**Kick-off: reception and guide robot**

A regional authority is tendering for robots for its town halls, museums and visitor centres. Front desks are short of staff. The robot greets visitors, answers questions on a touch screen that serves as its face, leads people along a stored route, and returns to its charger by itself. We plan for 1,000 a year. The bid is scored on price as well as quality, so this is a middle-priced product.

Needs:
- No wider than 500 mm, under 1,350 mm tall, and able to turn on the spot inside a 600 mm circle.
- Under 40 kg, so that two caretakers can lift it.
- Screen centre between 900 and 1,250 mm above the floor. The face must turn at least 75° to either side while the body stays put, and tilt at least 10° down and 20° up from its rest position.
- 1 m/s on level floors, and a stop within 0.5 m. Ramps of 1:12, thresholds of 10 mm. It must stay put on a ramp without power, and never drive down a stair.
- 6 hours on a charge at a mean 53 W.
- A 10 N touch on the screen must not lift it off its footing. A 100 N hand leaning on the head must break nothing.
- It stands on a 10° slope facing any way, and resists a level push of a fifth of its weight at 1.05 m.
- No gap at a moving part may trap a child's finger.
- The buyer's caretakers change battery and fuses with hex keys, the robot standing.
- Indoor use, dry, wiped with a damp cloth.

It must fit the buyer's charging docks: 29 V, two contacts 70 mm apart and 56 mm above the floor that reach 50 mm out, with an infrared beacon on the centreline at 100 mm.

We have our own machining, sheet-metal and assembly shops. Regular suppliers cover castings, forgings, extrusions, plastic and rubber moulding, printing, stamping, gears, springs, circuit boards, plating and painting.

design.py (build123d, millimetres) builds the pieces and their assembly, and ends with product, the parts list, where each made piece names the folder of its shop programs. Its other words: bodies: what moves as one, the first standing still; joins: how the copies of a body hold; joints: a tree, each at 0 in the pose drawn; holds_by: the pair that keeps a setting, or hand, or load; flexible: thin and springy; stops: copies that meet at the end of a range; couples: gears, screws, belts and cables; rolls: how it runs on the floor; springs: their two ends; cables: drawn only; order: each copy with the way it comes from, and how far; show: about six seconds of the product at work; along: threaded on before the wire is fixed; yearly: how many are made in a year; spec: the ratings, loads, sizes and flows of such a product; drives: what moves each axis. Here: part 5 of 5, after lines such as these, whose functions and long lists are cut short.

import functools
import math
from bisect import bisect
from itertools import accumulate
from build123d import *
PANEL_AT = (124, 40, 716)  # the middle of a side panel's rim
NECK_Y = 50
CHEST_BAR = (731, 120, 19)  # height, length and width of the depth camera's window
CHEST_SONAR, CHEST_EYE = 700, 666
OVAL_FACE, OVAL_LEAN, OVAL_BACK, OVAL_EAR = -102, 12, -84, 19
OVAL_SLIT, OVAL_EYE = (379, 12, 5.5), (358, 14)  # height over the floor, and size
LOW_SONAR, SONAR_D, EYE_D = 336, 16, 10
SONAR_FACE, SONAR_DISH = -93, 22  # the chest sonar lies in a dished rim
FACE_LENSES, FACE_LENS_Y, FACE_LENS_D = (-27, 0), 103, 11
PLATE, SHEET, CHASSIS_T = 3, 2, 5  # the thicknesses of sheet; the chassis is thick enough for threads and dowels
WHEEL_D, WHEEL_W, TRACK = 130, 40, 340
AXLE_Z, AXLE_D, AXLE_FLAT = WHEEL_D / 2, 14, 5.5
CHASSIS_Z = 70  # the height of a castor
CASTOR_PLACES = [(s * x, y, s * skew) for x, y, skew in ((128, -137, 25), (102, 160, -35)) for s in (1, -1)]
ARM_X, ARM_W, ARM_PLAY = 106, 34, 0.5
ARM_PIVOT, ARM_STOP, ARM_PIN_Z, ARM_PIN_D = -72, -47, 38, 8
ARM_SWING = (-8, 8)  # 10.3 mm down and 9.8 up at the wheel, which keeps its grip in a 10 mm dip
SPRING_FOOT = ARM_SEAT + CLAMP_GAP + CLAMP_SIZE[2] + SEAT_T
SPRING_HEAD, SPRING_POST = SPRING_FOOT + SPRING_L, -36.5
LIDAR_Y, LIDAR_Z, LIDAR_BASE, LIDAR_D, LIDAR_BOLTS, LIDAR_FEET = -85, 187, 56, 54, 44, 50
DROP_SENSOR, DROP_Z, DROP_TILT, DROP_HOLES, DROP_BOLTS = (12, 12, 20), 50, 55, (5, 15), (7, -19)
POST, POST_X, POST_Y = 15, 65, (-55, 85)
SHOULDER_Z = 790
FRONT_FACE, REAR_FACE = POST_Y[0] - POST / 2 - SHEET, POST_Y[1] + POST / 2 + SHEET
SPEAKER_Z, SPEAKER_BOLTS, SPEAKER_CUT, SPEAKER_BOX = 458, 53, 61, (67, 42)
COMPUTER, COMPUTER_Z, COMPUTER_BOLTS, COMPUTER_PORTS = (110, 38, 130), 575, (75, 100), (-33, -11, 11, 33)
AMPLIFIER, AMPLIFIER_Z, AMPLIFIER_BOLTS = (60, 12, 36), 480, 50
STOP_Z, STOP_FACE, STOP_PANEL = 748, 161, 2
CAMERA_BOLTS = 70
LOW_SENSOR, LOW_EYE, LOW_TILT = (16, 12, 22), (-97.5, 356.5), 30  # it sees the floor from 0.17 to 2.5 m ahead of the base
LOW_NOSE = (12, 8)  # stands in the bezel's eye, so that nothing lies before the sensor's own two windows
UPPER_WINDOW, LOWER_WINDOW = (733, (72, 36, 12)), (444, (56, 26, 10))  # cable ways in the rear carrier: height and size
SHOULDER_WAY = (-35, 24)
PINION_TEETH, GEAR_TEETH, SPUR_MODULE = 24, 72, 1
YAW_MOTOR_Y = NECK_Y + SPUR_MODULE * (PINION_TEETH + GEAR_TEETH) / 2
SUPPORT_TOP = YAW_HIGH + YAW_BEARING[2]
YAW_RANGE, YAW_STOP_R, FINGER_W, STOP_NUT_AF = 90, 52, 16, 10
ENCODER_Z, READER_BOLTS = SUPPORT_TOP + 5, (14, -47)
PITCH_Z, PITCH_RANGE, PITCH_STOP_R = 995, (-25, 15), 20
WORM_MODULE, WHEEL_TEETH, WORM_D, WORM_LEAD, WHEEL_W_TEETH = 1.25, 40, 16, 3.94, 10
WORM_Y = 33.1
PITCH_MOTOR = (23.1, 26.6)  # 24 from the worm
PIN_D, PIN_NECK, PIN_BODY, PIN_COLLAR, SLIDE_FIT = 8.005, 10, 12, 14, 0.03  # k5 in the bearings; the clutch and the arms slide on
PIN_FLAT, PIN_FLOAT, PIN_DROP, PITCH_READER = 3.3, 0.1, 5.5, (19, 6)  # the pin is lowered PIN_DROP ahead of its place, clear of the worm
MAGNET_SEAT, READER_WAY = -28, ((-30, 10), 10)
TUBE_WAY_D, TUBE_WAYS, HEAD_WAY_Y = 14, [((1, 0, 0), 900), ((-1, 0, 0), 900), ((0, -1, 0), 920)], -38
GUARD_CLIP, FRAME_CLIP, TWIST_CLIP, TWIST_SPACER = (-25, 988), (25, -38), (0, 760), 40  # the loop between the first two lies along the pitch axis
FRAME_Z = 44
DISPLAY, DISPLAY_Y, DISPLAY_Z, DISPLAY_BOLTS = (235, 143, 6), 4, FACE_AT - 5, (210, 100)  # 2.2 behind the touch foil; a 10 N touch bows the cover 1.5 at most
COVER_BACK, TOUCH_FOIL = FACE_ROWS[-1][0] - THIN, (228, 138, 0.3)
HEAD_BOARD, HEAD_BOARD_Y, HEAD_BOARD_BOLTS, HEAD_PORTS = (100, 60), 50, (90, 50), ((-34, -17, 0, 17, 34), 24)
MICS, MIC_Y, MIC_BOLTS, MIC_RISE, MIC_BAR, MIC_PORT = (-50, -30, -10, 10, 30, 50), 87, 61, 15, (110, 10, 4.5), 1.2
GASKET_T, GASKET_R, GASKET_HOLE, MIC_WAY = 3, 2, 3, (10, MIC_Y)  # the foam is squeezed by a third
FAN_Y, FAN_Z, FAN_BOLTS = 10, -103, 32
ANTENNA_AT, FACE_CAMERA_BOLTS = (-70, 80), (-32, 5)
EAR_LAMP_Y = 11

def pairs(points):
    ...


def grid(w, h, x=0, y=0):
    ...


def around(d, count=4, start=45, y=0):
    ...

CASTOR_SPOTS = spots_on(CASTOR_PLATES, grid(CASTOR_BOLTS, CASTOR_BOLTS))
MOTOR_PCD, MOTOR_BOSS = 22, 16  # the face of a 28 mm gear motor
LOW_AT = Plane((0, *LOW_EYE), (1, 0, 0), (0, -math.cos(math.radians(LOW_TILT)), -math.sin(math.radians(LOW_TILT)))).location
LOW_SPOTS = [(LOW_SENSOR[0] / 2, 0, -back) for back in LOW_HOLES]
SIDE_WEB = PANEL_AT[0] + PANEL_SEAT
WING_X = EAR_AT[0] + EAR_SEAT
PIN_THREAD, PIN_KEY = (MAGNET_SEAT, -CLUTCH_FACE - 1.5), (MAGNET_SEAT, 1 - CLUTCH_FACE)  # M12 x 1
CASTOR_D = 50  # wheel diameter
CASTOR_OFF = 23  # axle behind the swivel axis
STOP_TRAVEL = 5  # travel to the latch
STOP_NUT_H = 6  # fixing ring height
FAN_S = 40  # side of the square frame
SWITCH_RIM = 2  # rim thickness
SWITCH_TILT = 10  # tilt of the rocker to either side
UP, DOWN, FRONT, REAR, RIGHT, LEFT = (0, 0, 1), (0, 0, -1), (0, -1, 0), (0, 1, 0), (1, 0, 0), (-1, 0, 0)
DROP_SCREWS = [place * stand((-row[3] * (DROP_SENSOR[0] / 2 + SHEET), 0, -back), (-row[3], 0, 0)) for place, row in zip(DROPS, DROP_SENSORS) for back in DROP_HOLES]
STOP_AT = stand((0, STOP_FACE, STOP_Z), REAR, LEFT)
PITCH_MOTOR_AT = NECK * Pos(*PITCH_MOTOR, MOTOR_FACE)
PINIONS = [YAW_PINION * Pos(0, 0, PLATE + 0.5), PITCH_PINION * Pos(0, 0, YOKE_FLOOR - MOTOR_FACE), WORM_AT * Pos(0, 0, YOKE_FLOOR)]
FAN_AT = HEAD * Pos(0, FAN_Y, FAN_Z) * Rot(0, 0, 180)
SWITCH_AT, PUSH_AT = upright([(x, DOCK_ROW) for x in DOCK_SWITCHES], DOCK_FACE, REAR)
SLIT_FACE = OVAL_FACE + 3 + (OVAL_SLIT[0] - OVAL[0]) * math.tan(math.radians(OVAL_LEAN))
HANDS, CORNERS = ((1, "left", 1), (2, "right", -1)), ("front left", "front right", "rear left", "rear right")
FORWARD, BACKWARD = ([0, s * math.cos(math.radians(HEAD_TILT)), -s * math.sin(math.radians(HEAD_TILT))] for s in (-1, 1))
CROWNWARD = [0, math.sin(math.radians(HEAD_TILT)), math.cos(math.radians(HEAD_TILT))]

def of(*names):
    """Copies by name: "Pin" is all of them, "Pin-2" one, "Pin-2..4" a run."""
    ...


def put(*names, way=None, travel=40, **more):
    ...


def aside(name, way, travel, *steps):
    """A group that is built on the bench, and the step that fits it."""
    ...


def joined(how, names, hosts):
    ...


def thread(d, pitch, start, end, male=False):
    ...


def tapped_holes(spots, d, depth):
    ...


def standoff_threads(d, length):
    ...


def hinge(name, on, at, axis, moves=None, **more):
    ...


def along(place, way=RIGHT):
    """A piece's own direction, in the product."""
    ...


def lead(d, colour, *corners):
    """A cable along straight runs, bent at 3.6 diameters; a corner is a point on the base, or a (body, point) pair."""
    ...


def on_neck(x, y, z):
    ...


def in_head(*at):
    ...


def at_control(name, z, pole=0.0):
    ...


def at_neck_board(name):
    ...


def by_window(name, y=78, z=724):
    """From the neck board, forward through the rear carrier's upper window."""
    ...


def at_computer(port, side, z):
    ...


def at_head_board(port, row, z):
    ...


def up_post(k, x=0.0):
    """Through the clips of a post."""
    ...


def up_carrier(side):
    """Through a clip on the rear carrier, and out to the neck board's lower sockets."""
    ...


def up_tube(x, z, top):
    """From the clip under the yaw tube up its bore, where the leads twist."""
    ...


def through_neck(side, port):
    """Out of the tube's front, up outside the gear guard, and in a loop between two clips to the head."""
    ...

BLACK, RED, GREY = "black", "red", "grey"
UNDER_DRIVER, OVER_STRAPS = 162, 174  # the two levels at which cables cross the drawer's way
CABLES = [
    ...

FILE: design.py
    lead(3, BLACK, *at_computer(3, -1, 400), (30, 74, 330), (30, 74, UNDER_DRIVER), (30, LIDAR_Y - 45, UNDER_DRIVER), (0, LIDAR_Y - 45, UNDER_DRIVER + 4), (0, LIDAR_Y - 45, LIDAR_Z + 6), (0, LIDAR_Y - LIDAR_BASE / 2, LIDAR_Z + 6)),
    # sensors of the body
    lead(2.5, GREY, *at_control("low sonar", LOW_SONAR), (0, -62, LOW_SONAR), (0, OVAL_FACE + 11.5, LOW_SONAR)),
    lead(2.5, GREY, *at_control("low sensor", 377), (0, FRONT_FACE + 3, 377), (LOW_AT * Pos(0, 0, -LOW_SENSOR[2] - LOW_NOSE[1])).position),
    lead(2, GREY, *at_control("slit sensor", 391), (0, -40, 391), (0, -77, 391), (0, SLIT_FACE + 9, OVAL_SLIT[0] + 2)),
    lead(2.5, GREY, *at_control("chest sonar", 310), *up_post(0, 1.4), (0, -30, CHEST_SONAR), (0, SONAR_FACE + 12.6, CHEST_SONAR)),
    lead(2.5, GREY, *at_control("chest eye", 310), *up_post(0, -1.4), (-POST_X, -26, CHEST_EYE), (0, -26, CHEST_EYE), (0, -85, CHEST_EYE)),
    lead(3.5, BLACK, *at_computer(2, 1, 660), (13, 20, 700), (0, -25, CHEST_BAR[0]), (0, FRONT_FACE, CHEST_BAR[0])),
    # data, sound and light
    lead(3.5, BLACK, *at_control("computer", 330), *at_computer(2, -1, 400)[::-1]),
    lead(3, GREY, *at_control("neck", 320), *up_carrier(-1), *at_neck_board("control")[::-1]),
    lead(2.5, GREY, *at_computer(1, -1, LOWER_WINDOW[0]), (-11, 101, LOWER_WINDOW[0]), (-11, 101, AMPLIFIER_Z - AMPLIFIER[2] / 2)),
    lead(2.5, RED, *at_neck_board("amplifier"), (8, 128.5, 610), (8, 101, 545), (8, 101, AMPLIFIER_Z + AMPLIFIER[2] / 2)),
    lead(2.5, RED, (0, 101, AMPLIFIER_Z - AMPLIFIER[2] / 2), (0, 101, LOWER_WINDOW[0]), (0, 60, LOWER_WINDOW[0]), (0, 10, SPEAKER_Z - 26), (0, FRONT_FACE + 20.5, SPEAKER_Z - 26)),
    *[lead(2, GREY, *by_window(f"lamp {k}", 16, 731), (s * 100, 16, PANEL_AT[2]), (s * (SIDE_WEB + 2.5), 16, PANEL_AT[2]), (s * (SIDE_WEB + 2.5), 25, PANEL_AT[2])) for k, s in ((1, 1), (2, -1))],
    # neck
    lead(2.5, RED, *at_neck_board("yaw motor"), (41, 128.5, 868), (9, 118, 868), (9, YAW_MOTOR_Y + 1, 868)),
    lead(2.5, GREY, *by_window("yaw reader"), (-26, 40, 728), (0, SHOULDER_WAY[0], 748), (0, SHOULDER_WAY[0], ENCODER_Z + 3), (0, NECK_Y + READER_BOLTS[1] - 5, ENCODER_Z + 3)),
    lead(2.5, RED, *by_window("pitch motor"), *up_tube(1.5, -1.5, TUBE_WAYS[0][1]), on_neck(35, 1.5, TUBE_WAYS[0][1]), on_neck(35, 1.5, 879), on_neck(PITCH_MOTOR[0] + 9, PITCH_MOTOR[1] - 1, 879)),
    lead(2.5, GREY, *by_window("pitch reader"), *up_tube(-1.5, -1.5, TUBE_WAYS[1][1]), on_neck(-32, 1.5, TUBE_WAYS[1][1]), on_neck(*READER_WAY[0], 925), on_neck(*READER_WAY[0], 962),
         on_neck(-32, PITCH_READER[0], 975), on_neck(-32, PITCH_READER[0], PITCH_Z - 10)),
    lead(3, RED, *by_window("head"), *through_neck(1, 3)),
    lead(3, BLACK, *at_computer(0, 1, 690), *through_neck(-1, 1)),
    # inside the head
    lead(1.5, GREY, *at_head_board(2, -1, 20), in_head(0, 0, 20), in_head(0, 0, DISPLAY_Z - 6)),
    lead(2.5, BLACK, *at_head_board(1, 1, 16), in_head(sum(FACE_LENSES) / 2, FACE_LENS_Y, 16), in_head(sum(FACE_LENSES) / 2, FACE_LENS_Y, FRAME_Z + SHEET)),
    lead(2.2, BLACK, *at_head_board(2, 1, 14), in_head(*MIC_WAY, 14), in_head(*MIC_WAY, FRAME_Z + SHEET + MIC_RISE)),
    lead(1.2, GREY, *at_head_board(4, 1, 20), in_head(90, 84, 20), in_head(90, 84, COVER_BACK - 1.5), in_head(90, DISPLAY_Y + TOUCH_FOIL[1] / 2 - 1, COVER_BACK - 1)),
    lead(1.3, RED, *at_head_board(3, 1, -70), in_head(0, FAN_Y + 36, FAN_Z + 0.6), in_head(0, FAN_Y + FAN_S / 2, FAN_Z + 0.6)),
    lead(1.2, BLACK, *at_head_board(0, 1, 20), in_head(-56, ANTENNA_AT[1], 20), in_head(-56, ANTENNA_AT[1], 38), in_head(ANTENNA_AT[0] + 4.5, ANTENNA_AT[1], 38)),
    *[lead(1.6, GREY, *at_head_board(port, -1, -7), in_head(s * 100, EAR_LAMP_Y, -7), in_head(s * (WING_X + 1.5), EAR_LAMP_Y, -7), in_head(s * (WING_X + 1.5), EAR_LAMP_Y, 0)) for port, s in ((0, -1), (4, 1))],
]

HUB_MOTOR = "brushless hub motor 130 x 40, 24 V, 3 N m, 9 N m peak, with Hall sensors, encoder and 2 N m spring-applied brake"
HEAT_SET = {"bought": "INSERT M3x6"}

product = {
    "name": "Reception and guide robot",
    "yearly": 1000,
    "pieces": {
        "Chassis": {"folder": "chassis", "material": "mild steel S235", "finish": "zinc steel"},
        "Arm dowel": {"bought": "ISO2338 4x8"},
        "Base nut": {"bought": "CLINCH M4"},
        "Grommet": {"bought": "nylon snap-in cable bushing for a 12 mm hole in 5 mm plate", "material": "PA6", "finish": "black plastic", "grams": 0.5},
        "Hub stator": {"bought": HUB_MOTOR, "material": "steel", "finish": "steel", "grams": 1300},
        "Hub rotor": {"bought": HUB_MOTOR, "material": "aluminium", "finish": "black paint", "grams": 800},
        "Hub tyre": {"bought": HUB_MOTOR, "material": "rubber", "finish": "black rubber", "grams": 250},
        "Axle clamp": {"folder": "axle_clamp", "material": "aluminium 6061-T6", "finish": "aluminium"},
        "Clamp screw": {"bought": "ISO4762 M6x30"},
        "Castor plate": {"bought": "swivel castor, top plate 60 x 60, 50 x 20 rubber, 40 kg", "material": "zinc steel", "finish": "zinc steel", "grams": 86},
        "Castor fork": {"bought": "swivel castor, top plate 60 x 60, 50 x 20 rubber, 40 kg", "material": "zinc steel", "finish": "zinc steel", "grams": 93},
        "Castor wheel": {"bought": "swivel castor, top plate 60 x 60, 50 x 20 rubber, 40 kg", "material": "rubber", "finish": "grey", "grams": 33},
        "Castor screw": {"bought": "ISO7380 M5x8"},
        "Wheel arm": {"folder": "wheel_arm", "material": "aluminium 6061-T6", "finish": "aluminium"},
        "Arm nut": {"bought": "CLINCH M5"},
        "Arm bush": {"bought": "flanged sintered bush 8 x 12 x 8, flange 16 x 2", "material": "sintered bronze", "finish": "bronze", "grams": 4},
        "Arm bracket": {"folder": "arm_bracket", "material": "mild steel S235", "finish": "zinc steel"},
        "Arm pin": {"folder": "arm_pin", "material": "stainless steel 303", "finish": "steel"},
        "Pin clip": {"bought": "DIN6799 6"},
        "Spring seat": {"folder": "spring_seat", "material": "acetal (POM)", "finish": "black plastic"},
        "Wheel spring": {"folder": "wheel_spring", "material": "spring steel", "finish": "steel"},
        "Spring bracket": {"folder": "spring_bracket", "material": "mild steel S235", "finish": "zinc steel"},
        "Bridge screw": {"bought": "ISO4762 M5x16"},
        "Drop sensor": {"bought": "infrared time-of-flight drop sensor 5 V, 200 mm, 10 ms, switching output", "material": "ABS", "finish": "black plastic", "grams": 5,
                        "threads": [thread(3, 0.5, *[(s * DROP_SENSOR[0] / 2, 0, -back) for s in (-1, 1)]) for back in DROP_HOLES]},
        "Drop bracket": {"folder": "drop_bracket", "material": "aluminium 5052-H32", "finish": "aluminium"},
        "Drop screw": {"bought": "ISO7380 M3x6"},
        "Tray keeper": {"bought": "pan head shoulder screw DIN 923 M5 x 2.5", "material": "steel", "finish": "zinc steel", "grams": 4.3, "threads": [thread(5, 0.8, (0, 0, 0), (0, 0, -7), male=True)]},
        "Tray nut": {"bought": "CLINCH M5"},
        "Tray standoff": {"bought": "STANDOFF M3x10"},
        "Battery tray": {"folder": "battery_tray", "material": "steel DC01", "finish": "zinc steel"},
        "Tray screw": {"bought": "ISO7380 M5x10"},
        "Battery": {"bought": "LiFePO4 battery pack 25.6 V 15 Ah 30 A with protection board, thermistor and CAN gauge", "material": "lithium cells in a PVC case", "finish": "blue plastic", "grams": 3300},
        "Battery strap": {"folder": "battery_strap", "material": "steel DC01", "finish": "zinc steel"},
        "Battery pad": {"bought": "self-adhesive foam pad 24 x 50 x 12", "material": "foam", "finish": "black foam", "grams": 1.5},
        "Strap screw": {"bought": "ISO7380 M4x6"},
        "Strap washer": {"bought": "plain washer M4, 9 x 0.8, ISO 7089", "material": "steel", "finish": "zinc steel", "grams": 0.3},
        "Power board": {"folder": "power_board", "material": "FR4", "finish": "green"},
        "Control board": {"folder": "control_board", "material": "FR4", "finish": "green"},
        "Neck board": {"folder": "neck_board", "material": "FR4", "finish": "green"},
        "Board standoff": {"bought": "hexagon standoff M3 x 10, male-female", "material": "brass", "finish": "nickel", "grams": 2, "threads": standoff_threads(3, 10)},
        "Board screw": {"bought": "ISO7380 M3x6"},
        "Dock panel": {"folder": "dock_panel", "material": "ABS", "finish": "dark grey plastic"},
        "Dock contact": {"folder": "dock_contact", "material": "brass C360", "finish": "nickel"},
        "Contact nut": {"bought": "ISO4032 M5"},
        "Contact lug": {"bought": "crimp ring terminal M5, red, 0.5-1.5 mm2", "material": "copper, tinned", "finish": "tin", "grams": 0.6},
        "Lock nut": {"bought": "ISO4035 M5"},
        **{name: {"bought": "rectangular rocker switch 21 x 15, cut-out 19.2 x 13, 1-pole, 10 A", "material": "pa66", "finish": f"{colour} plastic", "grams": grams}
           for name, colour, grams in (("Main switch", "black", 3), ("Main switch rocker", "black", 1), ("Push switch", "black", 3), ("Push switch rocker", "yellow", 1))},
        "Charge socket": {"bought": "JACK 5.5x2.1"},
        "Socket nut": {"bought": "ISO4035 M8x1"},
        "Infrared eye": {"bought": "infrared sensor 10 mm, 5 V", "material": "PC", "finish": "black plastic", "grams": 2},
        "Dock screw": {"bought": "ISO7380 M4x8"},
        "Pillar": {"folder": "pillar", "material": "aluminium 6061-T6", "finish": "aluminium"},
        "Pillar screw": {"bought": "ISO4762 M6x16"},
        "Deck": {"folder": "deck", "material": "mild steel S235", "finish": "zinc steel"},
        "Deck nut": {"bought": "CLINCH M4"},
        "Duct trim": {"bought": "rubber edge trim for 3 mm sheet, 215 long", "material": "rubber", "finish": "black rubber", "grams": 2.5},
        "Motor driver": {"bought": "two-channel hub motor servo driver 24 V, 15 A a channel, CAN", "material": "aluminium", "finish": "black paint", "grams": 430},
        "Driver screw": {"bought": "ISO7380 M4x10"},
        "Lidar bracket": {"folder": "lidar_bracket", "material": "aluminium 5052-H32", "finish": "aluminium"},
        "Lidar": {"bought": "2D lidar 360 degrees, 25 m, 5 V 2 W", "material": "PC", "finish": "black plastic", "grams": 110, "threads": tapped_holes(grid(LIDAR_BOLTS, LIDAR_BOLTS), 3, 6)},
        "Lidar screw": {"bought": "ISO7380 M3x6"},
        "Bracket screw": {"bought": "ISO7380 M4x8"},
        "Base shell": {"folder": "base_shell", "material": "ABS", "finish": "white plastic"},
        "Base screw": {"bought": "ISO7380 M4x8"},
        "Slot floor": {"folder": "slot_floor", "material": "ABS", "finish": "#3c3f44 plastic"},
        "Slot post": {"folder": "slot_post", "material": "aluminium 6061-T6", "finish": "black anodised"},
        "Slot roof": {"folder": "slot_roof", "material": "ABS", "finish": "#62666e plastic"},
        "Upper deck": {"folder": "upper_deck", "material": "mild steel S235", "finish": "zinc steel"},
        "Deck bolt": {"bought": "ISO4762 M6x65"},
        "Frame post": {"folder": "frame_post", "material": "aluminium 6063-T6", "finish": "aluminium"},
        "Post screw": {"bought": "ISO4762 M5x16"},
        "Shell nut": {"bought": "CLINCH M4"},
        "Front carrier": {"folder": "front_carrier", "material": "steel DC01", "finish": "zinc steel"},
        "Rear carrier": {"folder": "rear_carrier", "material": "steel DC01", "finish": "zinc steel"},
        "Carrier screw": {"bought": "ISO7380 M4x10"},
        "Carrier nut": {"bought": "CLINCH M3"},
        "Upper trim": {"bought": "rubber edge trim for 2 mm sheet, 195 long", "material": "rubber", "finish": "black rubber", "grams": 2},
        "Lower trim": {"bought": "rubber edge trim for 2 mm sheet, 147 long", "material": "rubber", "finish": "black rubber", "grams": 2},
        "Cable clip": {"bought": "self-adhesive nylon cable clip, 6 mm", "material": "PA6", "finish": "black plastic", "grams": 0.5},
        "Carrier grommet": {"bought": "nylon snap-in cable bushing for a 12 mm hole in 2 mm sheet", "material": "PA6", "finish": "black plastic", "grams": 0.5},
        "Speaker frame": {"bought": "full-range loudspeaker 66 x 66 x 33, 4 ohm, 5 W", "material": "zinc steel", "finish": "zinc steel", "grams": 88},
        "Speaker magnet": {"bought": "full-range loudspeaker 66 x 66 x 33, 4 ohm, 5 W", "material": "hard ferrite", "finish": "black ferrite", "grams": 47},
        "Speaker cone": {"bought": "full-range loudspeaker 66 x 66 x 33, 4 ohm, 5 W", "material": "paper", "finish": "black paper", "grams": 2.2, "flexible": True},
        "Speaker terminals": {"bought": "full-range loudspeaker 66 x 66 x 33, 4 ohm, 5 W", "material": "tinned brass on fibre board", "finish": "tin", "grams": 0.5},
        "Speaker box": {"folder": "speaker_box", "material": "ABS", "finish": "black plastic"},
        "Speaker screw": {"bought": "TAPPING 2.9x13"},
        "Depth camera": {"bought": "depth camera 110 mm, USB 5 V 2 W", "material": "aluminium", "finish": "#23282c plastic", "grams": 90, "threads": tapped_holes(pairs([(CAMERA_BOLTS / 2, 0)]), 3, 6)},
        "Sensor bracket": {"folder": "sensor_bracket", "material": "aluminium 5052-H32", "finish": "aluminium"},
        "Sensor nut": {"bought": "CLINCH M3"},
        "Low sensor": {"bought": "time-of-flight sensor 5 V, 8 x 8 zones over 45 degrees, I2C, with its own cover glass and light barrier", "material": "PC", "finish": "black plastic", "grams": 6, "threads": [thread(3, 0.5, (x, y, z), (x - 6, y, z)) for x, y, z in LOW_SPOTS]},
        "Sensor screw": {"bought": "ISO7380 M3x6"},
        "Computer": {"bought": "fanless navigation computer 12 V 15 W", "material": "aluminium", "finish": "black anodised", "grams": 700, "threads": tapped_holes(grid(*COMPUTER_BOLTS), 4, 8)},
        "Computer screw": {"bought": "ISO7380 M4x8"},
        "Amplifier": {"bought": "audio amplifier module 12 V 5 W", "material": "aluminium", "finish": "black paint", "grams": 30},
        "Amplifier screw": {"bought": "ISO7380 M3x6"},
        "Stop plug": {"bought": "keyed two-pole plug and socket, 3 A, on a self-adhesive base", "material": "PA6", "finish": "black plastic", "grams": 2},
        "Side bracket": {"folder": "side_bracket", "material": "aluminium 5052-H32", "finish": "aluminium"},
        "Side screw": {"bought": "ISO7380 M4x10"},
        "Panel lamp": {"bought": "self-adhesive RGB LED module 12 V 1 W", "material": "FR4", "finish": "white plastic", "grams": 6},
        "Side panel": {"folder": "side_panel", "material": "ABS", "finish": "white plastic"},
        "Panel strip": {"folder": "panel_strip", "material": "PC", "finish": "#6f68a8 plastic"},
        "Panel insert": HEAT_SET,
        "Panel screw": {"bought": "ISO7380 M3x8"},
        "Shoulder plate": {"folder": "shoulder_plate", "material": "mild steel S235", "finish": "zinc steel"},
        "Shoulder nut": {"bought": "CLINCH M4"},
        "Shoulder trim": {"bought": "rubber edge trim for 3 mm sheet, 75 long", "material": "rubber", "finish": "black rubber", "grams": 1},
        "Neck support": {"folder": "neck_support", "material": "aluminium 6061-T6", "finish": "aluminium"},
        "Support screw": {"bought": "ISO4762 M4x12"},
        "Yaw bearing outer": {"bought": "thin section bearing 40 x 52 x 7, radial, 3.4 kN", "material": "bearing steel 100Cr6", "finish": "steel", "grams": 20},
        "Yaw bearing inner": {"bought": "thin section bearing 40 x 52 x 7, radial, 3.4 kN", "material": "bearing steel 100Cr6", "finish": "steel", "grams": 13},
        "Outer spacer": {"folder": "outer_spacer", "material": "aluminium 6061-T6", "finish": "aluminium"},
        "Inner spacer": {"folder": "inner_spacer", "material": "aluminium 6061-T6", "finish": "aluminium"},
        "Bearing retainer": {"folder": "bearing_retainer", "material": "steel DC01", "finish": "zinc steel"},
        "Retainer screw": {"bought": "ISO4762 M3x8"},
        "Yaw tube": {"folder": "yaw_tube", "material": "aluminium 6061-T6", "finish": "aluminium"},
        "Yaw gear": {"folder": "yaw_gear", "material": "acetal (POM)", "finish": "white plastic"},
        "End spacer": {"folder": "end_spacer", "material": "aluminium 6061-T6", "finish": "aluminium"},
        "Limit plate": {"folder": "limit_plate", "material": "mild steel S235", "finish": "zinc steel"},
        "Clamp ring": {"folder": "clamp_ring", "material": "steel DC01", "finish": "zinc steel"},
        "Gear screw": {"bought": "ISO4762 M3x20"},
        "Stop screw": {"bought": "ISO4762 M6x12"},
        "Yaw stop": {"bought": "tall hexagon nut DIN 6330 M6", "material": "steel", "finish": "zinc steel", "grams": 4.5, "threads": [thread(6, 1, (0, 0, 0), (0, 0, 9))]},
        "Yaw gearbox": {"bought": "planetary gear motor 28 mm, 12 V, 60 rpm, 0.6 N m", "material": "steel and zinc", "finish": "steel", "grams": 85.8, "threads": tapped_holes(around(MOTOR_PCD), 3, -5)},
        "Yaw motor": {"bought": "planetary gear motor 28 mm, 12 V, 60 rpm, 0.6 N m", "material": "zinc steel", "finish": "grey zinc steel", "grams": 85},
        "Yaw motor shaft": {"bought": "planetary gear motor 28 mm, 12 V, 60 rpm, 0.6 N m", "material": "steel C45", "finish": "steel", "grams": 5.3},
        "Pitch gearbox": {"bought": "planetary gear motor 28 mm, 12 V, 220 rpm, 0.2 N m", "material": "steel and zinc", "finish": "steel", "grams": 70, "threads": tapped_holes(around(MOTOR_PCD), 3, -5)},
        "Pitch motor": {"bought": "planetary gear motor 28 mm, 12 V, 220 rpm, 0.2 N m", "material": "zinc steel", "finish": "grey zinc steel", "grams": 85},
        "Pitch motor shaft": {"bought": "planetary gear motor 28 mm, 12 V, 220 rpm, 0.2 N m", "material": "steel C45", "finish": "steel", "grams": 5.3},
        "Motor screw": {"bought": "ISO7380 M3x8"},
        "Yaw motor screw": {"bought": "ISO7380 M3x6"},
        "Pinion": {"folder": "pinion", "material": "steel C45", "finish": "blackened steel"},
        "Pinion screw": {"bought": "ISO4026 M3x4"},
        "Yaw magnet": {"bought": "two-track magnet ring 52, bore 38, for an absolute angle reader", "material": "steel and bonded ferrite", "finish": "black ferrite", "grams": 35},
        "Yaw reader": {"bought": "absolute magnetic angle reader 5 V, SSI, with two lugs", "material": "PBT", "finish": "black plastic", "grams": 8},
        "Reader standoff": {"bought": "hexagon standoff M3 x 45, male-female", "material": "aluminium", "finish": "aluminium", "grams": 3, "threads": standoff_threads(3, 45)},
        "Yaw reader screw": {"bought": "ISO7380 M3x8"},
        "Collar spacer": {"bought": "hexagon standoff M4 x 85, male-female", "material": "aluminium", "finish": "aluminium", "grams": 10, "threads": standoff_threads(4, 85)},
        "Skirt front": {"folder": "skirt_front", "material": "ABS", "finish": "white plastic"},
        "Skirt rear": {"folder": "skirt_rear", "material": "ABS", "finish": "white plastic"},
        "Torso front": {"folder": "torso_front", "material": "ABS", "finish": "white plastic"},
        "Torso rear": {"folder": "torso_rear", "material": "ABS", "finish": "white plastic"},
        "Shell insert": HEAT_SET,
        "Front shell screw": {"bought": "ISO7380 M3x8"},
        "Rear shell screw": {"bought": "ISO7380 M4x10"},
        "Sensor bezel": {"folder": "sensor_bezel", "material": "ABS", "finish": "white plastic"},
        "Bezel screw": {"bought": "TAPPING 2.9x9.5"},
        "Slit sensor": {"bought": "infrared range sensor 12 x 5.5, 5 V, I2C", "material": "PC", "finish": "black plastic", "grams": 1},
        "Sonar": {"bought": "ultrasonic sensor 16 mm, 5 V", "material": "aluminium and rubber", "finish": "#a4a6ab paint", "grams": 5},
        "Chest window": {"folder": "chest_window", "material": "acrylic", "finish": "black plastic"},
        "Stop button body": {"bought": "emergency stop button 22 mm, 40 mm head, twist release, 2 NC", "material": "pa6", "finish": "black plastic", "grams": 14, "threads": [thread(22, 1.5, (0, 0, -13), (0, 0, -0.5), male=True)]},
        "Stop button head": {"bought": "emergency stop button 22 mm, 40 mm head, twist release, 2 NC", "material": "pa6", "finish": "red plastic", "grams": 14},
        "Stop button nut": {"bought": "emergency stop button 22 mm, 40 mm head, twist release, 2 NC", "material": "pa6", "finish": "grey plastic", "grams": 4, "threads": [thread(22, 1.5, (0, 0, -STOP_PANEL - STOP_NUT_H), (0, 0, -STOP_PANEL))]},
        "Stop button contacts": {"bought": "emergency stop button 22 mm, 40 mm head, twist release, 2 NC", "material": "pa6", "finish": "grey plastic", "grams": 28},
        "Collar": {"folder": "collar", "material": "ABS", "finish": "#c3c8cd metallic paint"},
        "Collar screw": {"bought": "ISO7380 M4x10"},
        "Pitch yoke": {"folder": "pitch_yoke", "material": "aluminium 6061-T6", "finish": "aluminium"},
        "Yoke screw": {"bought": "ISO4762 M3x16"},
        "Worm bearing outer": {"bought": "BEARING 696"},
        "Worm bearing inner": {"bought": "BEARING 696"},
        "Worm": {"folder": "worm", "material": "steel C45", "finish": "steel"},
        "Worm shim": {"bought": "shim ring 6 x 12 x 0.5, steel, DIN 988", "material": "steel strip, cold rolled", "finish": "steel", "grams": 0.333},
        "Bridge dowel": {"bought": "ISO2338 3x12"},
        "Yoke bush": {"bought": "flanged nylon cable bush 8 x 10 x 9", "material": "PA6", "finish": "black plastic", "grams": 0.4},
        "Tube bush": {"bought": "flanged nylon cable bush 12 x 14 x 7", "material": "PA6", "finish": "black plastic", "grams": 0.5},
        "Gear guard": {"folder": "gear_guard", "material": "aluminium 5052-H32", "finish": "aluminium"},
        "Guard nut": {"bought": "CLINCH M4"},
        "Guard screw": {"bought": "ISO7380 M3x6"},
        "Clip nut": {"bought": "CLINCH M4"},
        "Clip spacer": {"bought": "hexagon standoff M4 x 40, male-female", "material": "aluminium", "finish": "aluminium", "grams": 4.5, "threads": standoff_threads(4, TWIST_SPACER)},
        "Twist clip": {"bought": "nylon P-clip 8 mm, 10 wide, M4, black", "material": "pa6", "finish": "black plastic", "grams": 0.75, "flexible": True},
        "Loop clip": {"bought": "nylon P-clip 6 mm, 10 wide, M4, black", "material": "pa6", "finish": "black plastic", "grams": 0.65, "flexible": True},
        "Clip screw": {"bought": "ISO7380 M4x8"},
        "Worm bridge": {"folder": "worm_bridge", "material": "aluminium 6061-T6", "finish": "aluminium"},
        "Worm bridge screw": {"bought": "ISO4762 M3x16"},
        "Pitch bearing outer": {"bought": "flanged ball bearing F608ZZ 8 x 22 x 7", "material": "bearing steel 100Cr6", "finish": "steel", "grams": 10},
        "Pitch bearing inner": {"bought": "flanged ball bearing F608ZZ 8 x 22 x 7", "material": "bearing steel 100Cr6", "finish": "steel", "grams": 3},
        "Pitch pin": {"folder": "pitch_pin", "material": "steel C45", "finish": "steel", "threads": [thread(PIN_BODY, 1, *[(0, 0, z) for z in PIN_THREAD], male=True)]},
        "Worm wheel": {"folder": "worm_wheel", "material": "acetal (POM)", "finish": "white plastic"},
        "Clutch hub": {"folder": "clutch_hub", "material": "steel C45", "finish": "steel"},
        "Clutch plate": {"folder": "clutch_plate", "material": "mild steel S235", "finish": "zinc steel"},
        "Clutch spring": {"bought": "disc spring 25 x 12.2 x 0.9, series B, 1.6 high when free, 830 N as fitted", "material": "spring steel 51CrV4", "finish": "phosphated, dark grey", "grams": 2.64},
        "Clutch nut": {"bought": "ISO4035 M12x1"},
        "Cross pin": {"bought": "slotted spring pin ISO 8752 4 x 18, heavy duty, 11.24 kN", "material": "spring steel", "finish": "oiled spring steel", "grams": 1.053},
        "Pitch magnet": {"bought": "two-track magnet ring 20, bore 10, for an absolute angle reader", "material": "steel and bonded ferrite", "finish": "black ferrite", "grams": 9},
        "Pitch reader": {"bought": "absolute magnetic angle reader 5 V, SSI, block case", "material": "PBT", "finish": "black plastic", "grams": 6, "threads": tapped_holes([(0, s * PITCH_READER[1]) for s in (-1, 1)], 3, 6)},
        "Pitch reader screw": {"bought": "ISO7380 M3x12"},
        "Pitch shim": {"bought": "shim ring 8 x 12 x 1", "material": "steel", "finish": "steel", "grams": 0.5},
        "Pitch arm": {"folder": "pitch_arm", "material": "aluminium 6061-T6", "finish": "aluminium"},
        "Arm screw": {"bought": "ISO4026 M5x8"},
        "Pinch screw": {"bought": "ISO4762 M4x20"},
        "Stop dowel": {"bought": "ISO2338 4x16"},
        "Neck sleeve": {"folder": "neck_sleeve", "material": "ABS", "finish": "#c3c8cd metallic paint"},
        "Sleeve screw": {"bought": "TAPPING 2.9x19"},
        "Nape hood": {"folder": "nape_hood", "material": "ABS", "finish": "#c3c8cd metallic paint"},
        "Throat hood": {"folder": "throat_hood", "material": "ABS", "finish": "#c3c8cd metallic paint"},
        "Hood screw": {"bought": "ISO7380 M3x8"},
        "Head frame": {"folder": "head_frame", "material": "aluminium 5052-H32", "finish": "aluminium"},
        "Frame screw": {"bought": "ISO4762 M4x10"},
        "Frame nut": {"bought": "CLINCH M4"},
        "Shelf nut": {"bought": "CLINCH M3"},
        "Frame grommet": {"bought": "nylon snap-in cable bushing for a 12 mm hole in 2 mm sheet", "material": "PA6", "finish": "black plastic", "grams": 0.5},
        "Head spacer": {"bought": "hexagon standoff M4 x 85, male-female", "material": "aluminium", "finish": "aluminium", "grams": 10, "threads": standoff_threads(4, 85)},
        "Head board": {"bought": "Android display board 12 V 8 W", "material": "FR4", "finish": "green", "grams": 70, "threads": tapped_holes(grid(*HEAD_BOARD_BOLTS), 3, 5)},
        "Head board screw": {"bought": "ISO7380 M3x6"},
        "Face camera": {"bought": "binocular face camera module, USB 5 V", "material": "PC", "finish": "#1c2024 plastic", "grams": 15, "threads": tapped_holes([(x - sum(FACE_LENSES) / 2, 0) for x in FACE_CAMERA_BOLTS], 3, 6)},
        "Camera screw": {"bought": "ISO7380 M3x6"},
        "Microphone standoff": {"bought": "hexagon standoff M3 x 15, male-female", "material": "brass", "finish": "nickel", "grams": 3, "threads": standoff_threads(3, MIC_RISE)},
        "Microphones": {"bought": "six-microphone array board, USB 5 V", "material": "FR4", "finish": "black plastic", "grams": 14},
        "Microphone gasket": {"folder": "microphone_gasket", "material": "foam", "finish": "black foam"},
        "Microphone screw": {"bought": "ISO7380 M3x6"},
        "Antenna": {"bought": "Wi-Fi stub antenna with M4 stud", "material": "TPE", "finish": "black plastic", "grams": 6, "threads": [thread(4, 0.7, (0, 0, 0), (0, 0, -6), male=True)]},
        "Ear lamp": {"bought": "self-adhesive RGB LED module 12 V 0.5 W", "material": "FR4", "finish": "white plastic", "grams": 2},
        "Ear cap": {"folder": "ear_cap", "material": "ABS", "finish": "white plastic"},
        "Ear strip": {"folder": "ear_strip", "material": "PC", "finish": "#4f4880 plastic"},
        "Ear trim": {"folder": "ear_trim", "material": "ABS", "finish": "#96938c plastic"},
        "Ear insert": HEAT_SET,
        "Ear screw": {"bought": "ISO7380 M3x8"},
        "Display": {"bought": "10.1 inch display module 12 V 4 W", "material": "glass and steel", "finish": "black glass", "grams": 330, "threads": tapped_holes(grid(*DISPLAY_BOLTS), 3, 8)},
        "Display screw": {"bought": "ISO7380 M3x8"},
        "Head front": {"folder": "head_front", "material": "ABS", "finish": "white plastic"},
        "Face cover": {"folder": "face_cover", "material": "PC", "finish": "#0a0c10 smoked plastic"},
        "Touch foil": {"bought": "projected capacitive touch foil 10.1 inch, for covers to 6 mm, with USB controller on its tail, 5 V", "material": "PET", "finish": "clear", "grams": 16},
        "Head insert": {"bought": "INSERT M3x4"},
        "Head front screw": {"bought": "ISO7380 M3x6"},

        "Head rear": {"folder": "head_rear", "material": "ABS", "finish": "white plastic"},
        "Chin lip": {"folder": "chin_lip", "material": "rubber EPDM", "finish": "white rubber"},
        "Nape lip": {"folder": "nape_lip", "material": "rubber EPDM", "finish": "white rubber"},
        "Head rear screw": {"bought": "ISO7380 M4x10"},
        "Fan frame": {"bought": "axial fan 40 x 40 x 10, 12 V, 11 m3/h", "material": "pbt, glass-filled", "finish": "black plastic", "grams": 9.9},
        "Fan rotor": {"bought": "axial fan 40 x 40 x 10, 12 V, 11 m3/h", "material": "pbt, glass-filled", "finish": "dark grey plastic", "grams": 6.8},
        "Fan screw": {"bought": "TAPPING 2.9x19"},
    },
    "bodies": {
        "base": of("Chassis"),
        "left wheel": of("Hub rotor-1", "Hub tyre-1"),
        "right wheel": of("Hub rotor-2", "Hub tyre-2"),
        "left arm": of("Wheel arm-1", "Arm bush-1..2", "Hub stator-1", "Axle clamp-1", "Clamp screw-1..4", "Spring seat-1"),
        "right arm": of("Wheel arm-2", "Arm bush-3..4", "Hub stator-2", "Axle clamp-2", "Clamp screw-5..8", "Spring seat-3"),
        **{f"{corner} {part}": of(f"Castor {piece}-{k}") for k, corner in enumerate(CORNERS, 1) for part, piece in (("fork", "fork"), ("roller", "wheel"))},
        "rocker": of("Main switch rocker"),
        "push rocker": of("Push switch rocker"),
        "stop button": of("Stop button head"),
        "yaw pinion": of("Yaw motor shaft", "Pinion-1", "Pinion screw-1"),
        "neck": of("Yaw tube", "Yaw bearing inner", "Inner spacer", "End spacer", "Limit plate", "Yaw gear", "Clamp ring", "Gear screw", "Yaw magnet", "Pitch yoke", "Yoke screw", "Pitch gearbox", "Pitch motor", "Motor screw", "Worm bearing outer", "Worm bridge",
                   "Worm bridge screw", "Bridge dowel", "Yoke bush", "Pitch bearing outer", "Pitch reader", "Pitch reader screw", "Neck sleeve", "Sleeve screw", "Nape hood", "Throat hood", "Hood screw",
                   "Tube bush", "Gear guard", "Guard nut", "Guard screw", "Loop clip-1", "Clip screw-2"),
        "pitch pinion": of("Pitch motor shaft", "Pinion-2", "Pinion screw-2"),
        "worm": of("Worm", "Worm shim", "Worm bearing inner", "Pinion-3", "Pinion screw-3"),
        "head": of("Pitch pin", "Pitch bearing inner", "Worm wheel", "Clutch hub", "Clutch plate", "Clutch spring", "Clutch nut", "Cross pin", "Pitch magnet", "Pitch shim", "Pitch arm", "Arm screw", "Pinch screw",
                   "Stop dowel", "Microphone standoff", "Microphone gasket", "Touch foil", "Head frame", "Frame screw", "Frame nut", "Shelf nut", "Frame grommet", "Head spacer",
                   "Head board", "Head board screw", "Face camera", "Camera screw", "Microphones", "Microphone screw", "Antenna", "Ear lamp", "Ear cap", "Ear strip", "Ear trim", "Ear insert", "Ear screw",
                   "Display", "Display screw", "Head front", "Face cover", "Head insert", "Head front screw", "Head rear", "Head rear screw", "Fan frame", "Fan screw",
                   "Chin lip", "Nape lip", "Loop clip-2", "Clip screw-3"),
        "fan": of("Fan rotor"),
    },
    # The inserts are set hot, and their knurls hold in the plastic that melts round them: "press"
    # The chest window and the face cover are held by adhesive tape, and the touch foil is laminated into the cover: "glue"
    # The pitch bearings' outer rings are set with retaining compound where the pin puts them, so that no end load is locked in
    "joins": [
        *[j for name in ("Base nut", "Tray nut", "Tray standoff") for j in joined("press", name, "Battery tray")],
        *joined("press", "Deck nut", "Deck"), *joined("press", "Carrier nut", "Rear carrier"), *joined("press", "Shoulder nut", "Shoulder plate"), *joined("press", "Shelf nut", "Head frame"),
        *joined("snap", "Duct trim-1", "Deck"), *joined("snap", "Duct trim-2", "Upper deck"), *joined("snap", "Upper trim", "Rear carrier"), *joined("snap", "Lower trim", "Rear carrier"), *joined("snap", "Shoulder trim", "Shoulder plate"),
        *[j for k, post in enumerate((1, 3, 4)) for j in joined("glue", f"Cable clip-{2 * k + 1}..{2 * k + 2}", f"Frame post-{post}")], *joined("glue", "Cable clip-7..8", "Rear carrier"),
        *joined("press", "Arm dowel", "Chassis"), *joined("snap", "Grommet", "Chassis"), *joined("press", "Sensor nut", "Sensor bracket"), *joined("glue", "Stop plug", "Rear carrier"),
        *[j for k in (1, 2) for j in joined("press", f"Arm nut-{2 * k - 1}..{2 * k}", f"Arm bracket-{k}") + joined("press", f"Arm bush-{2 * k - 1}..{2 * k}", f"Wheel arm-{k}")],
        *joined("snap", "Carrier grommet", "Front carrier"), *joined("snap", "Frame grommet", "Head frame"), *joined("glue", "Yoke bush", "Pitch yoke"),
        *[j for k in range(1, 5) for j in joined("snap", f"Pin clip-{2 * k - 1}..{2 * k}", f"Arm pin-{k}")],
        *joined("glue", "Battery pad-1..2", "Battery tray"), *joined("glue", "Battery pad-3..5", "Battery strap-1"), *joined("glue", "Battery pad-6..8", "Battery strap-2"),
        *joined("snap", "Main switch", "Dock panel"), *joined("snap", "Push switch", "Dock panel"), *joined("glue", "Infrared eye-2", "Dock panel"), *joined("press", "Shell nut-1..2", "Upper deck"), *joined("press", "Shell nut-3..8", "Rear carrier"),
        *joined("glue", "Panel lamp", "Side bracket"), *joined("glue", "Panel strip", "Side panel"), *joined("press", "Panel insert-1..2", "Side panel-1"), *joined("press", "Panel insert-3..4", "Side panel-2"),
        *joined("press", "Shell insert-1..4", "Skirt front"), *joined("press", "Shell insert-5..8", "Torso front"), *joined("glue", "Sonar-1", "Torso front"), *joined("glue", "Sonar-2", "Sensor bezel"),
        *joined("glue", "Infrared eye-1", "Torso front"), *joined("glue", "Chest window", "Torso front"), *joined("glue", "Slit sensor", "Sensor bezel"),
        *joined("press", "Yaw bearing inner", "Yaw tube"), *joined("glue", "Yaw magnet", "Yaw tube"),
        *joined("press", "Bridge dowel", "Pitch yoke"), *joined("press", "Worm bearing inner", "Worm"),
        *joined("glue", "Pitch bearing outer", "Pitch yoke"), *joined("press", "Pitch bearing inner", "Pitch pin"), *joined("glue", "Pitch magnet", "Pitch pin"),
        *joined("press", "Cross pin", "Pitch pin"), *joined("press", "Cross pin", "Clutch hub"), *joined("clamp", "Pitch arm", "Pitch pin"), *joined("press", "Stop dowel", "Pitch arm"),
        *joined("press", "Frame nut", "Head frame"), *joined("glue", "Ear lamp", "Head frame"), *joined("glue", "Ear strip", "Ear cap"), *joined("glue", "Ear trim", "Ear cap"),
        *joined("press", "Ear insert-1..2", "Ear cap-1"), *joined("press", "Ear insert-3..4", "Ear cap-2"), *joined("press", "Head insert", "Head front"), *joined("glue", "Face cover", "Head front"),
        *joined("glue", "Touch foil", "Face cover"), *joined("glue", "Microphone gasket", "Microphones"), *joined("glue", "Chin lip", "Head front"), *joined("glue", "Nape lip", "Head rear"),
        *joined("glue", "Tube bush", "Yaw tube"), *joined("press", "Guard nut", "Gear guard"), *joined("press", "Clip nut", "Rear carrier"),
    ],
    "joints": [
        # either end of a 1:12 ramp takes 6 mm of an arm's swing, and so does a 10 mm step under either pair of castors
        *[hinge(f"{side} arm", "base", (s * ARM_X, ARM_PIVOT, ARM_PIN_Z), RIGHT, range=list(ARM_SWING)) for _, side, s in HANDS],
        *[hinge(f"{side} wheel", f"{side} arm", (s * TRACK / 2, 0, AXLE_Z), RIGHT) for _, side, s in HANDS],
        *[hinge(f"{corner} swivel", "base", (x, y, CHASSIS_Z), UP, f"{corner} fork") for corner, (x, y, _) in zip(CORNERS, CASTOR_PLACES)],
        *[hinge(f"{corner} roller", f"{corner} fork", (x, y + CASTOR_OFF, CASTOR_D / 2), RIGHT) for corner, (x, y, _) in zip(CORNERS, CASTOR_PLACES)],
        hinge("head yaw", "base", (0, NECK_Y, SUPPORT_TOP), UP, "neck", range=[-YAW_RANGE, YAW_RANGE]),  # the limit plate meets its stops 5 degrees further on
        hinge("yaw pinion", "base", (0, YAW_MOTOR_Y, SHOULDER_Z), UP),
        hinge("head pitch", "neck", (0, NECK_Y, PITCH_Z), RIGHT, "head", range=list(PITCH_RANGE)),  # the dowels meet the ends of their slots 1.5 degrees further on, and bear a hand that leans on the head
        hinge("worm", "neck", (0, NECK_Y + WORM_Y, PITCH_Z), UP),
        hinge("pitch pinion", "neck", PITCH_MOTOR_AT.position, UP),
        hinge("fan", "head", FAN_AT.position, FORWARD),
        hinge("main switch", "base", (SWITCH_AT * Pos(0, 0, SWITCH_RIM / 2)).position, DOWN, "rocker", range=[0, 2 * SWITCH_TILT], holds_by=of("Main switch rocker", "Main switch")),
        hinge("push switch", "base", (PUSH_AT * Pos(0, 0, SWITCH_RIM / 2)).position, DOWN, "push rocker", range=[0, 2 * SWITCH_TILT], holds_by=of("Push switch rocker", "Push switch")),
        {"name": "stop button", "type": "slide", "on": "base", "moves": "stop button", "at": list(STOP_AT.position), "axis": list(FRONT), "range": [0, STOP_TRAVEL], "holds_by": of("Stop button head", "Stop button body")},
    ],
    "stops": [{"joint": f"{side} arm", "at": end, "between": [f"Wheel arm-{k}", f"Arm pin-{2 * k}"]} for k, side, _ in HANDS for end in ARM_SWING],
    "couples": [
        {"follows": "yaw pinion", "drive": "head yaw", "ratio": -GEAR_TEETH / PINION_TEETH, "between": ["Pinion-1", "Yaw gear-1"]},
        {"follows": "worm", "drive": "head pitch", "ratio": -WHEEL_TEETH, "between": ["Worm-1", "Worm wheel-1"]},
        {"follows": "pitch pinion", "drive": "worm", "ratio": -1, "between": ["Pinion-2", "Pinion-3"]},
    ],
    "drives": [
        *[{"joint": f"{side} wheel", "by": [f"Hub stator-{k}", f"Hub rotor-{k}"], "rated": 3, "peak": 9, "speed": 882, "brake": True} for k, side, _ in HANDS],  # 1 m/s
        {"joint": "head yaw", "by": ["Yaw gearbox-1", "Yaw motor shaft-1"], "rated": 1.6, "peak": 3.2, "speed": 90},
        {"joint": "head pitch", "by": ["Pitch gearbox-1", "Pitch motor shaft-1"], "rated": 2.8, "peak": 4, "speed": 30},  # the worm holds the head; beyond the peak the clutch slips, and a hand can move it. If its reader lags, the neck board backs it off
    ],
    "springs": [{"copy": f"Wheel spring-{k}", "from": [f"{side} arm", [s * ARM_X, 0, SPRING_FOOT]], "to": ["base", [s * ARM_X, 0, SPRING_HEAD]]} for k, side, s in HANDS],
    "rolls": {"along": list(FRONT), "wheels": [[f"{side} wheel", f"Hub tyre-{k}"] for k, side, _ in HANDS] + [[f"{corner} roller", f"Castor wheel-{k}"] for k, corner in enumerate(CORNERS, 1)]},
    "cables": CABLES,
    # Screws that go into metal and the clutch's nut get a drop of threadlocker; the gears' teeth are greased, the clutch's faces are not.
    # Both rear shells stay off until every lead of the body is plugged. The drawer goes in after them; its plugs and, last, its 20 A fuse are set through the open door.
    # Service: all four blade fuses and every plug of the power board stand in sight behind the dock panel, which parts at one plug. Two screws just inside the door free the drawer.
    # The wheel driver and the lidar are unscrewed through the chassis, and leave by the empty bay. The other boards lie behind the rear shells.
    "order": [
        put("Chassis"), put("Arm dowel", way=DOWN), put("Grommet", "Tray keeper", way=UP),
        *[put(f"Castor plate-{k}", f"Castor fork-{k}", f"Castor wheel-{k}", way=DOWN) for k in range(1, 5)],
        *[put(f"Castor screw-{k + 1}", path=[[0, 0, -9], [math.copysign(30, x - CASTOR_PLACES[k // 4][0]), 0, 0], [0, 0, -60]]) for k, (x, _) in enumerate(CASTOR_SPOTS)],  # a fork is swivelled aside for the key
        *[step for k, _, s in HANDS for step in (
            *aside(f"wheel {k}", DOWN, 140,
                   put(f"Arm bracket-{k}"), put(f"Arm nut-{2 * k - 1}..{2 * k}", way=DOWN, travel=50),
                   *aside(f"wheel arm {k}", DOWN, 50, put(f"Wheel arm-{k}"), put(f"Arm bush-{2 * k - 1}", way=RIGHT), put(f"Arm bush-{2 * k}", way=LEFT)),
                   put(f"Arm pin-{2 * k - 1}..{2 * k}", way=(-s, 0, 0), travel=60), put(f"Pin clip-{4 * k - 3}..{4 * k}", way=UP),
                   put(f"Hub stator-{k}", f"Hub rotor-{k}", f"Hub tyre-{k}", way=(s, 0, 0), travel=60), put(f"Axle clamp-{k}", way=UP), put(f"Clamp screw-{4 * k - 3}..{4 * k}", way=DOWN)),
            put(f"Spring seat-{2 * k - 1}", way=UP), put(f"Wheel spring-{k}", way=UP, travel=60), put(f"Spring seat-{2 * k}", way=UP), put(f"Spring bracket-{k}", way=UP, travel=70),
            put(f"Bridge screw-{2 * k - 1}..{2 * k}", way=UP, travel=70))],
        *[step for k, screw in enumerate(DROP_SCREWS[::2], 1) for step in aside(
            f"drop {k}", DOWN, 40, put(f"Drop bracket-{k}"), put(f"Drop sensor-{k}", way=along(screw, DOWN), travel=20), put(f"Drop screw-{2 * k - 1}..{2 * k}", way=along(screw, UP), travel=20))],
        put("Drop screw-13..24", way=DOWN), put("Pillar", way=UP), put("Pillar screw", way=DOWN, travel=70),
        *aside("deck", UP, 60,
               put("Deck"), put("Deck nut-1..4", way=DOWN), put("Deck nut-5..12", "Duct trim-1", way=UP), put("Motor driver", way=DOWN), put("Driver screw", way=DOWN),
               *aside("lidar", DOWN, 60, put("Lidar bracket"), put("Lidar", way=UP), put("Lidar screw", way=DOWN)), put("Bracket screw", way=DOWN)),
        put("Base shell", way=UP, travel=230), put("Base screw", way=UP), put("Slot floor", way=UP), put("Slot post", way=UP), put("Slot roof", way=UP),
        *aside("frame", UP, 40,
               put("Upper deck"), put("Shell nut-1..2", way=FRONT), put("Board standoff-1..4", "Duct trim-2", way=UP), put("Control board", way=UP), put("Board screw-5..8", way=UP),
               put("Frame post", way=UP), put("Post screw-1..4", way=DOWN), put("Cable clip-1..2", way=REAR), put("Cable clip-3..6", way=FRONT)),
        put("Deck bolt", way=UP, travel=80),
        *aside("front carrier", FRONT, 100,
               put("Front carrier"), put("Speaker frame", "Speaker magnet", "Speaker cone", "Speaker terminals", way=FRONT), put("Speaker box", way=REAR), put("Speaker screw", way=FRONT),
               *aside("low sensor", FRONT, 40, put("Sensor bracket"), put("Sensor nut", way=FRONT), put("Low sensor", way=LEFT), put("Sensor screw-5..6", way=RIGHT)),
               put("Depth camera", "Carrier grommet", way=FRONT), put("Sensor screw-1..4", way=REAR)),
        put("Carrier screw-1..6", way=FRONT),
        *aside("skirt front", FRONT, 150,
               put("Skirt front"), put("Shell insert-1..4", way=REAR), put("Sensor bezel", way=REAR), put("Bezel screw", way=REAR), put("Sonar-2", "Slit sensor", way=FRONT)),
        put("Front shell screw-1..4", way=REAR),
        *aside("rear carrier", REAR, 100,
               put("Rear carrier"), put("Shell nut-3..8", "Carrier nut", "Upper trim", "Lower trim", way=FRONT), put("Computer", way=FRONT),
               put("Clip nut", way=REAR), put("Clip spacer", way=FRONT), put("Twist clip", way=FRONT), put("Clip screw-1", way=FRONT),
               put("Computer screw", "Board standoff-5..8", "Amplifier", "Cable clip-7..8", "Stop plug", way=REAR), put("Neck board", "Amplifier screw", way=REAR), put("Board screw-9..12", way=REAR)),
        put("Carrier screw-7..12", way=REAR),
        *[step for k, way in ((1, RIGHT), (2, LEFT)) for step in (
            put(f"Side bracket-{k}", way=way), put(f"Side screw-{4 * k - 3}..{4 * k}", f"Panel lamp-{k}", way=way),
            *aside(f"panel {k}", way, 40, put(f"Side panel-{k}"), put(f"Panel strip-{k}", way=way), put(f"Panel insert-{2 * k - 1}..{2 * k}", way=[-v for v in way])),
            put(f"Panel screw-{2 * k - 1}..{2 * k}", way=[-v for v in way]))],
        *aside("yaw unit", UP, 40,
               put("Shoulder plate"), put("Shoulder nut", way=DOWN), put("Neck support", "Shoulder trim", way=UP), put("Support screw", "Stop screw", way=UP), put("Yaw stop", way=DOWN),
               put("Yaw bearing outer-1", "Yaw bearing inner-1", way=UP, travel=50), put("Outer spacer", "Inner spacer", way=UP), put("Yaw bearing outer-2", "Yaw bearing inner-2", way=UP), put("Bearing retainer", way=UP), put("Retainer screw", way=UP),
               put("Yaw tube", way=UP, travel=60), put("Yaw magnet", way=UP, travel=120), *[put(f"Tube bush-{k}", way=way, travel=12) for k, (way, _) in enumerate(TUBE_WAYS, 1)],
               put("Yaw gearbox", "Yaw motor", "Yaw motor shaft", way=UP), put("Yaw motor screw", way=DOWN), put("Pinion-1", way=DOWN), put("Pinion screw-1", way=along(PINIONS[0]), travel=12),
               put("End spacer", way=DOWN), put("Limit plate", way=DOWN), put("Yaw gear", way=DOWN), put("Clamp ring", way=DOWN), put("Gear screw", way=DOWN),
               put("Reader standoff", "Collar spacer", way=UP), put("Yaw reader", way=UP), put("Yaw reader screw", way=UP)),
        put("Post screw-5..8", way=UP),
        *aside("torso front", FRONT, 180,
               put("Torso front"), put("Shell insert-5..8", way=REAR), put("Chest window", "Sonar-1", "Infrared eye-1", way=FRONT)),
        put("Front shell screw-5..8", way=REAR, travel=20), put("Collar", way=UP, travel=120), put("Collar screw", way=UP),
        *aside("pitch unit", UP, 90,
               put("Pitch yoke"), put("Bridge dowel", "Yoke bush", way=UP), put("Pitch gearbox", "Pitch motor", "Pitch motor shaft", way=DOWN), put("Motor screw", way=UP), put("Pinion-2", way=UP), put("Pinion screw-2", way=along(PINIONS[1]), travel=20),
               *aside("worm", UP, 70,
                      put("Worm"), put("Pinion-3", way=DOWN), put("Pinion screw-3", way=along(PINIONS[2])), put("Worm bearing outer-1", "Worm bearing inner-1", way=DOWN),
                      put("Worm shim", way=UP), put("Worm bearing outer-2", "Worm bearing inner-2", way=UP)),
               put("Worm bridge", way=UP, travel=30), put("Worm bridge screw", way=UP),
               put("Neck sleeve", way=DOWN, travel=80), put("Sleeve screw", way=UP), put("Pitch reader", way=RIGHT, travel=12), put("Pitch reader screw", way=LEFT)),
        put("Yoke screw", way=UP, travel=80),
        {"group": "pitch pin", "steps": [put("Pitch pin"), put("Clutch hub", way=LEFT, travel=90), put("Cross pin", way=CROWNWARD),
                                         *[put(name, way=LEFT, travel=70) for name in ("Worm wheel", "Clutch plate", "Clutch spring", "Clutch nut", "Pitch magnet")]]},
        put("@pitch pin", path=[[0, -PIN_DROP, 0], [0, 0, 60]]),
        *[step for k, way in ((1, RIGHT), (2, LEFT)) for step in (
            put(f"Pitch bearing outer-{k}", f"Pitch bearing inner-{k}", way=way), put(f"Pitch shim-{k}", way=way), *aside(f"arm {k}", way, 30, put(f"Pitch arm-{k}"), put(f"Stop dowel-{k}", way=way)))],
        put("Arm screw", "Pinch screw", way=CROWNWARD),
        *aside("guard", FRONT, 80, put("Gear guard"), put("Guard nut", way=REAR), put("Loop clip-1", way=FRONT), put("Clip screw-2", way=FRONT)), put("Guard screw", way=FRONT),
        put("Nape hood", way=REAR, travel=70), put("Hood screw-1..2", way=REAR), put("Throat hood", way=FRONT, travel=90), put("Hood screw-3..4", way=FRONT, travel=60),
        *aside("head frame", FORWARD, 90,
               put("Head frame"), put("Frame nut", "Face camera", "Frame grommet", way=FORWARD), put("Shelf nut", way=BACKWARD),
               put("Head board", "Camera screw", "Antenna", "Loop clip-2", way=BACKWARD), put("Clip screw-3", way=BACKWARD), put("Head board screw", "Microphone standoff", way=FORWARD),
               put("Microphones", way=FORWARD), put("Microphone screw", "Microphone gasket", way=FORWARD),
               *[step for k, way in ((1, RIGHT), (2, LEFT)) for step in (
                   put(f"Ear lamp-{k}", way=way),
                   *aside(f"ear {k}", way, 30, put(f"Ear cap-{k}"), put(f"Ear strip-{k}", f"Ear trim-{k}", way=way), put(f"Ear insert-{2 * k - 1}..{2 * k}", way=[-v for v in way])),
                   put(f"Ear screw-{2 * k - 1}..{2 * k}", way=[-v for v in way]))]),
        put("Frame screw", way=FORWARD), put("Display", way=FORWARD), put("Display screw", way=BACKWARD),
        *aside("head front", FORWARD, 90, put("Head front"), put("Head insert", way=BACKWARD), put("Chin lip", way=CROWNWARD, travel=30),
               *aside("face", FORWARD, 40, put("Face cover"), put("Touch foil", way=BACKWARD))),
        put("Head front screw", way=BACKWARD), put("Head spacer", way=BACKWARD),
        {"group": "head rear", "steps": [put("Head rear"), put("Nape lip", way=FORWARD, travel=110), put("Fan frame", "Fan rotor", way=FORWARD, travel=110), put("Fan screw", way=FORWARD, travel=110)]},
        put("@head rear", path=[[40 * v for v in BACKWARD], [0, 110, 0]]),
        put("Head rear screw", way=BACKWARD, travel=70),
        put("Skirt rear", way=REAR, travel=200), put("Rear shell screw-1..4", way=REAR, travel=70),
        *aside("torso rear", REAR, 180,
               put("Torso rear"), put("Stop button body", "Stop button head", way=REAR), put("Stop button nut", way=FRONT), put("Stop button contacts", way=FRONT)),
        put("Rear shell screw-5..8", way=REAR, travel=80),
        *aside("drawer", REAR, 440,
               put("Battery tray"), put("Tray standoff", way=DOWN), put("Tray nut", "Base nut-5..6", way=UP), put("Base nut-1..2", "Battery pad-1..2", way=REAR), put("Base nut-3..4", way=FRONT), put("Battery", way=UP, travel=90),
               *[step for k in (1, 2) for step in aside(f"strap {k}", UP, 100, put(f"Battery strap-{k}"), put(f"Battery pad-{3 * k}", way=FRONT), put(f"Battery pad-{3 * k + 1}..{3 * k + 2}", way=DOWN, travel=90))],
               put("Strap screw-1..2", way=FRONT), put("Strap washer", way=UP, travel=100), put("Strap screw-3..4", way=UP, travel=100), put("Power board", way=UP, travel=90), put("Board screw-1..4", way=UP)),
        put("Tray screw", way=DOWN, travel=70),
        *aside("dock", REAR, 70,
               put("Dock panel"), put("Dock contact", "Main switch", "Main switch rocker", "Push switch", "Push switch rocker", "Charge socket", "Infrared eye-2", way=REAR, travel=60), put("Contact nut", "Socket nut", way=FRONT),
               put("Contact lug", way=FRONT), put("Lock nut", way=FRONT)),
        put("Dock screw", way=REAR),
    ],
    "show": [
        {"move": {"main switch": 2 * SWITCH_TILT}, "seconds": 0.3},
        {"move": {"roll": 400}, "seconds": 1.4},
        {"move": {"head yaw": -35, "head pitch": -20}, "seconds": 0.9},
        {"move": {"head pitch": 12}, "light": True, "seconds": 1.1},
        {"move": {"head yaw": 70, "head pitch": 0}, "seconds": 1.4},
        {"move": {"head yaw": 0, "roll": 900}, "seconds": 1.4},
    ],
    "spec": {
        "size": [440, 460, 1205],
        "grams": 30000,
        "volts": 25.6, "watts": 53, "run_hours": 6,
        "loads": [{"on": "Face cover-1", "newtons": 10, "way": BACKWARD}, {"on": "Head rear-1", "newtons": 100, "way": list(DOWN)}],  # a touch on the screen; a hand that leans on the head
    },
}
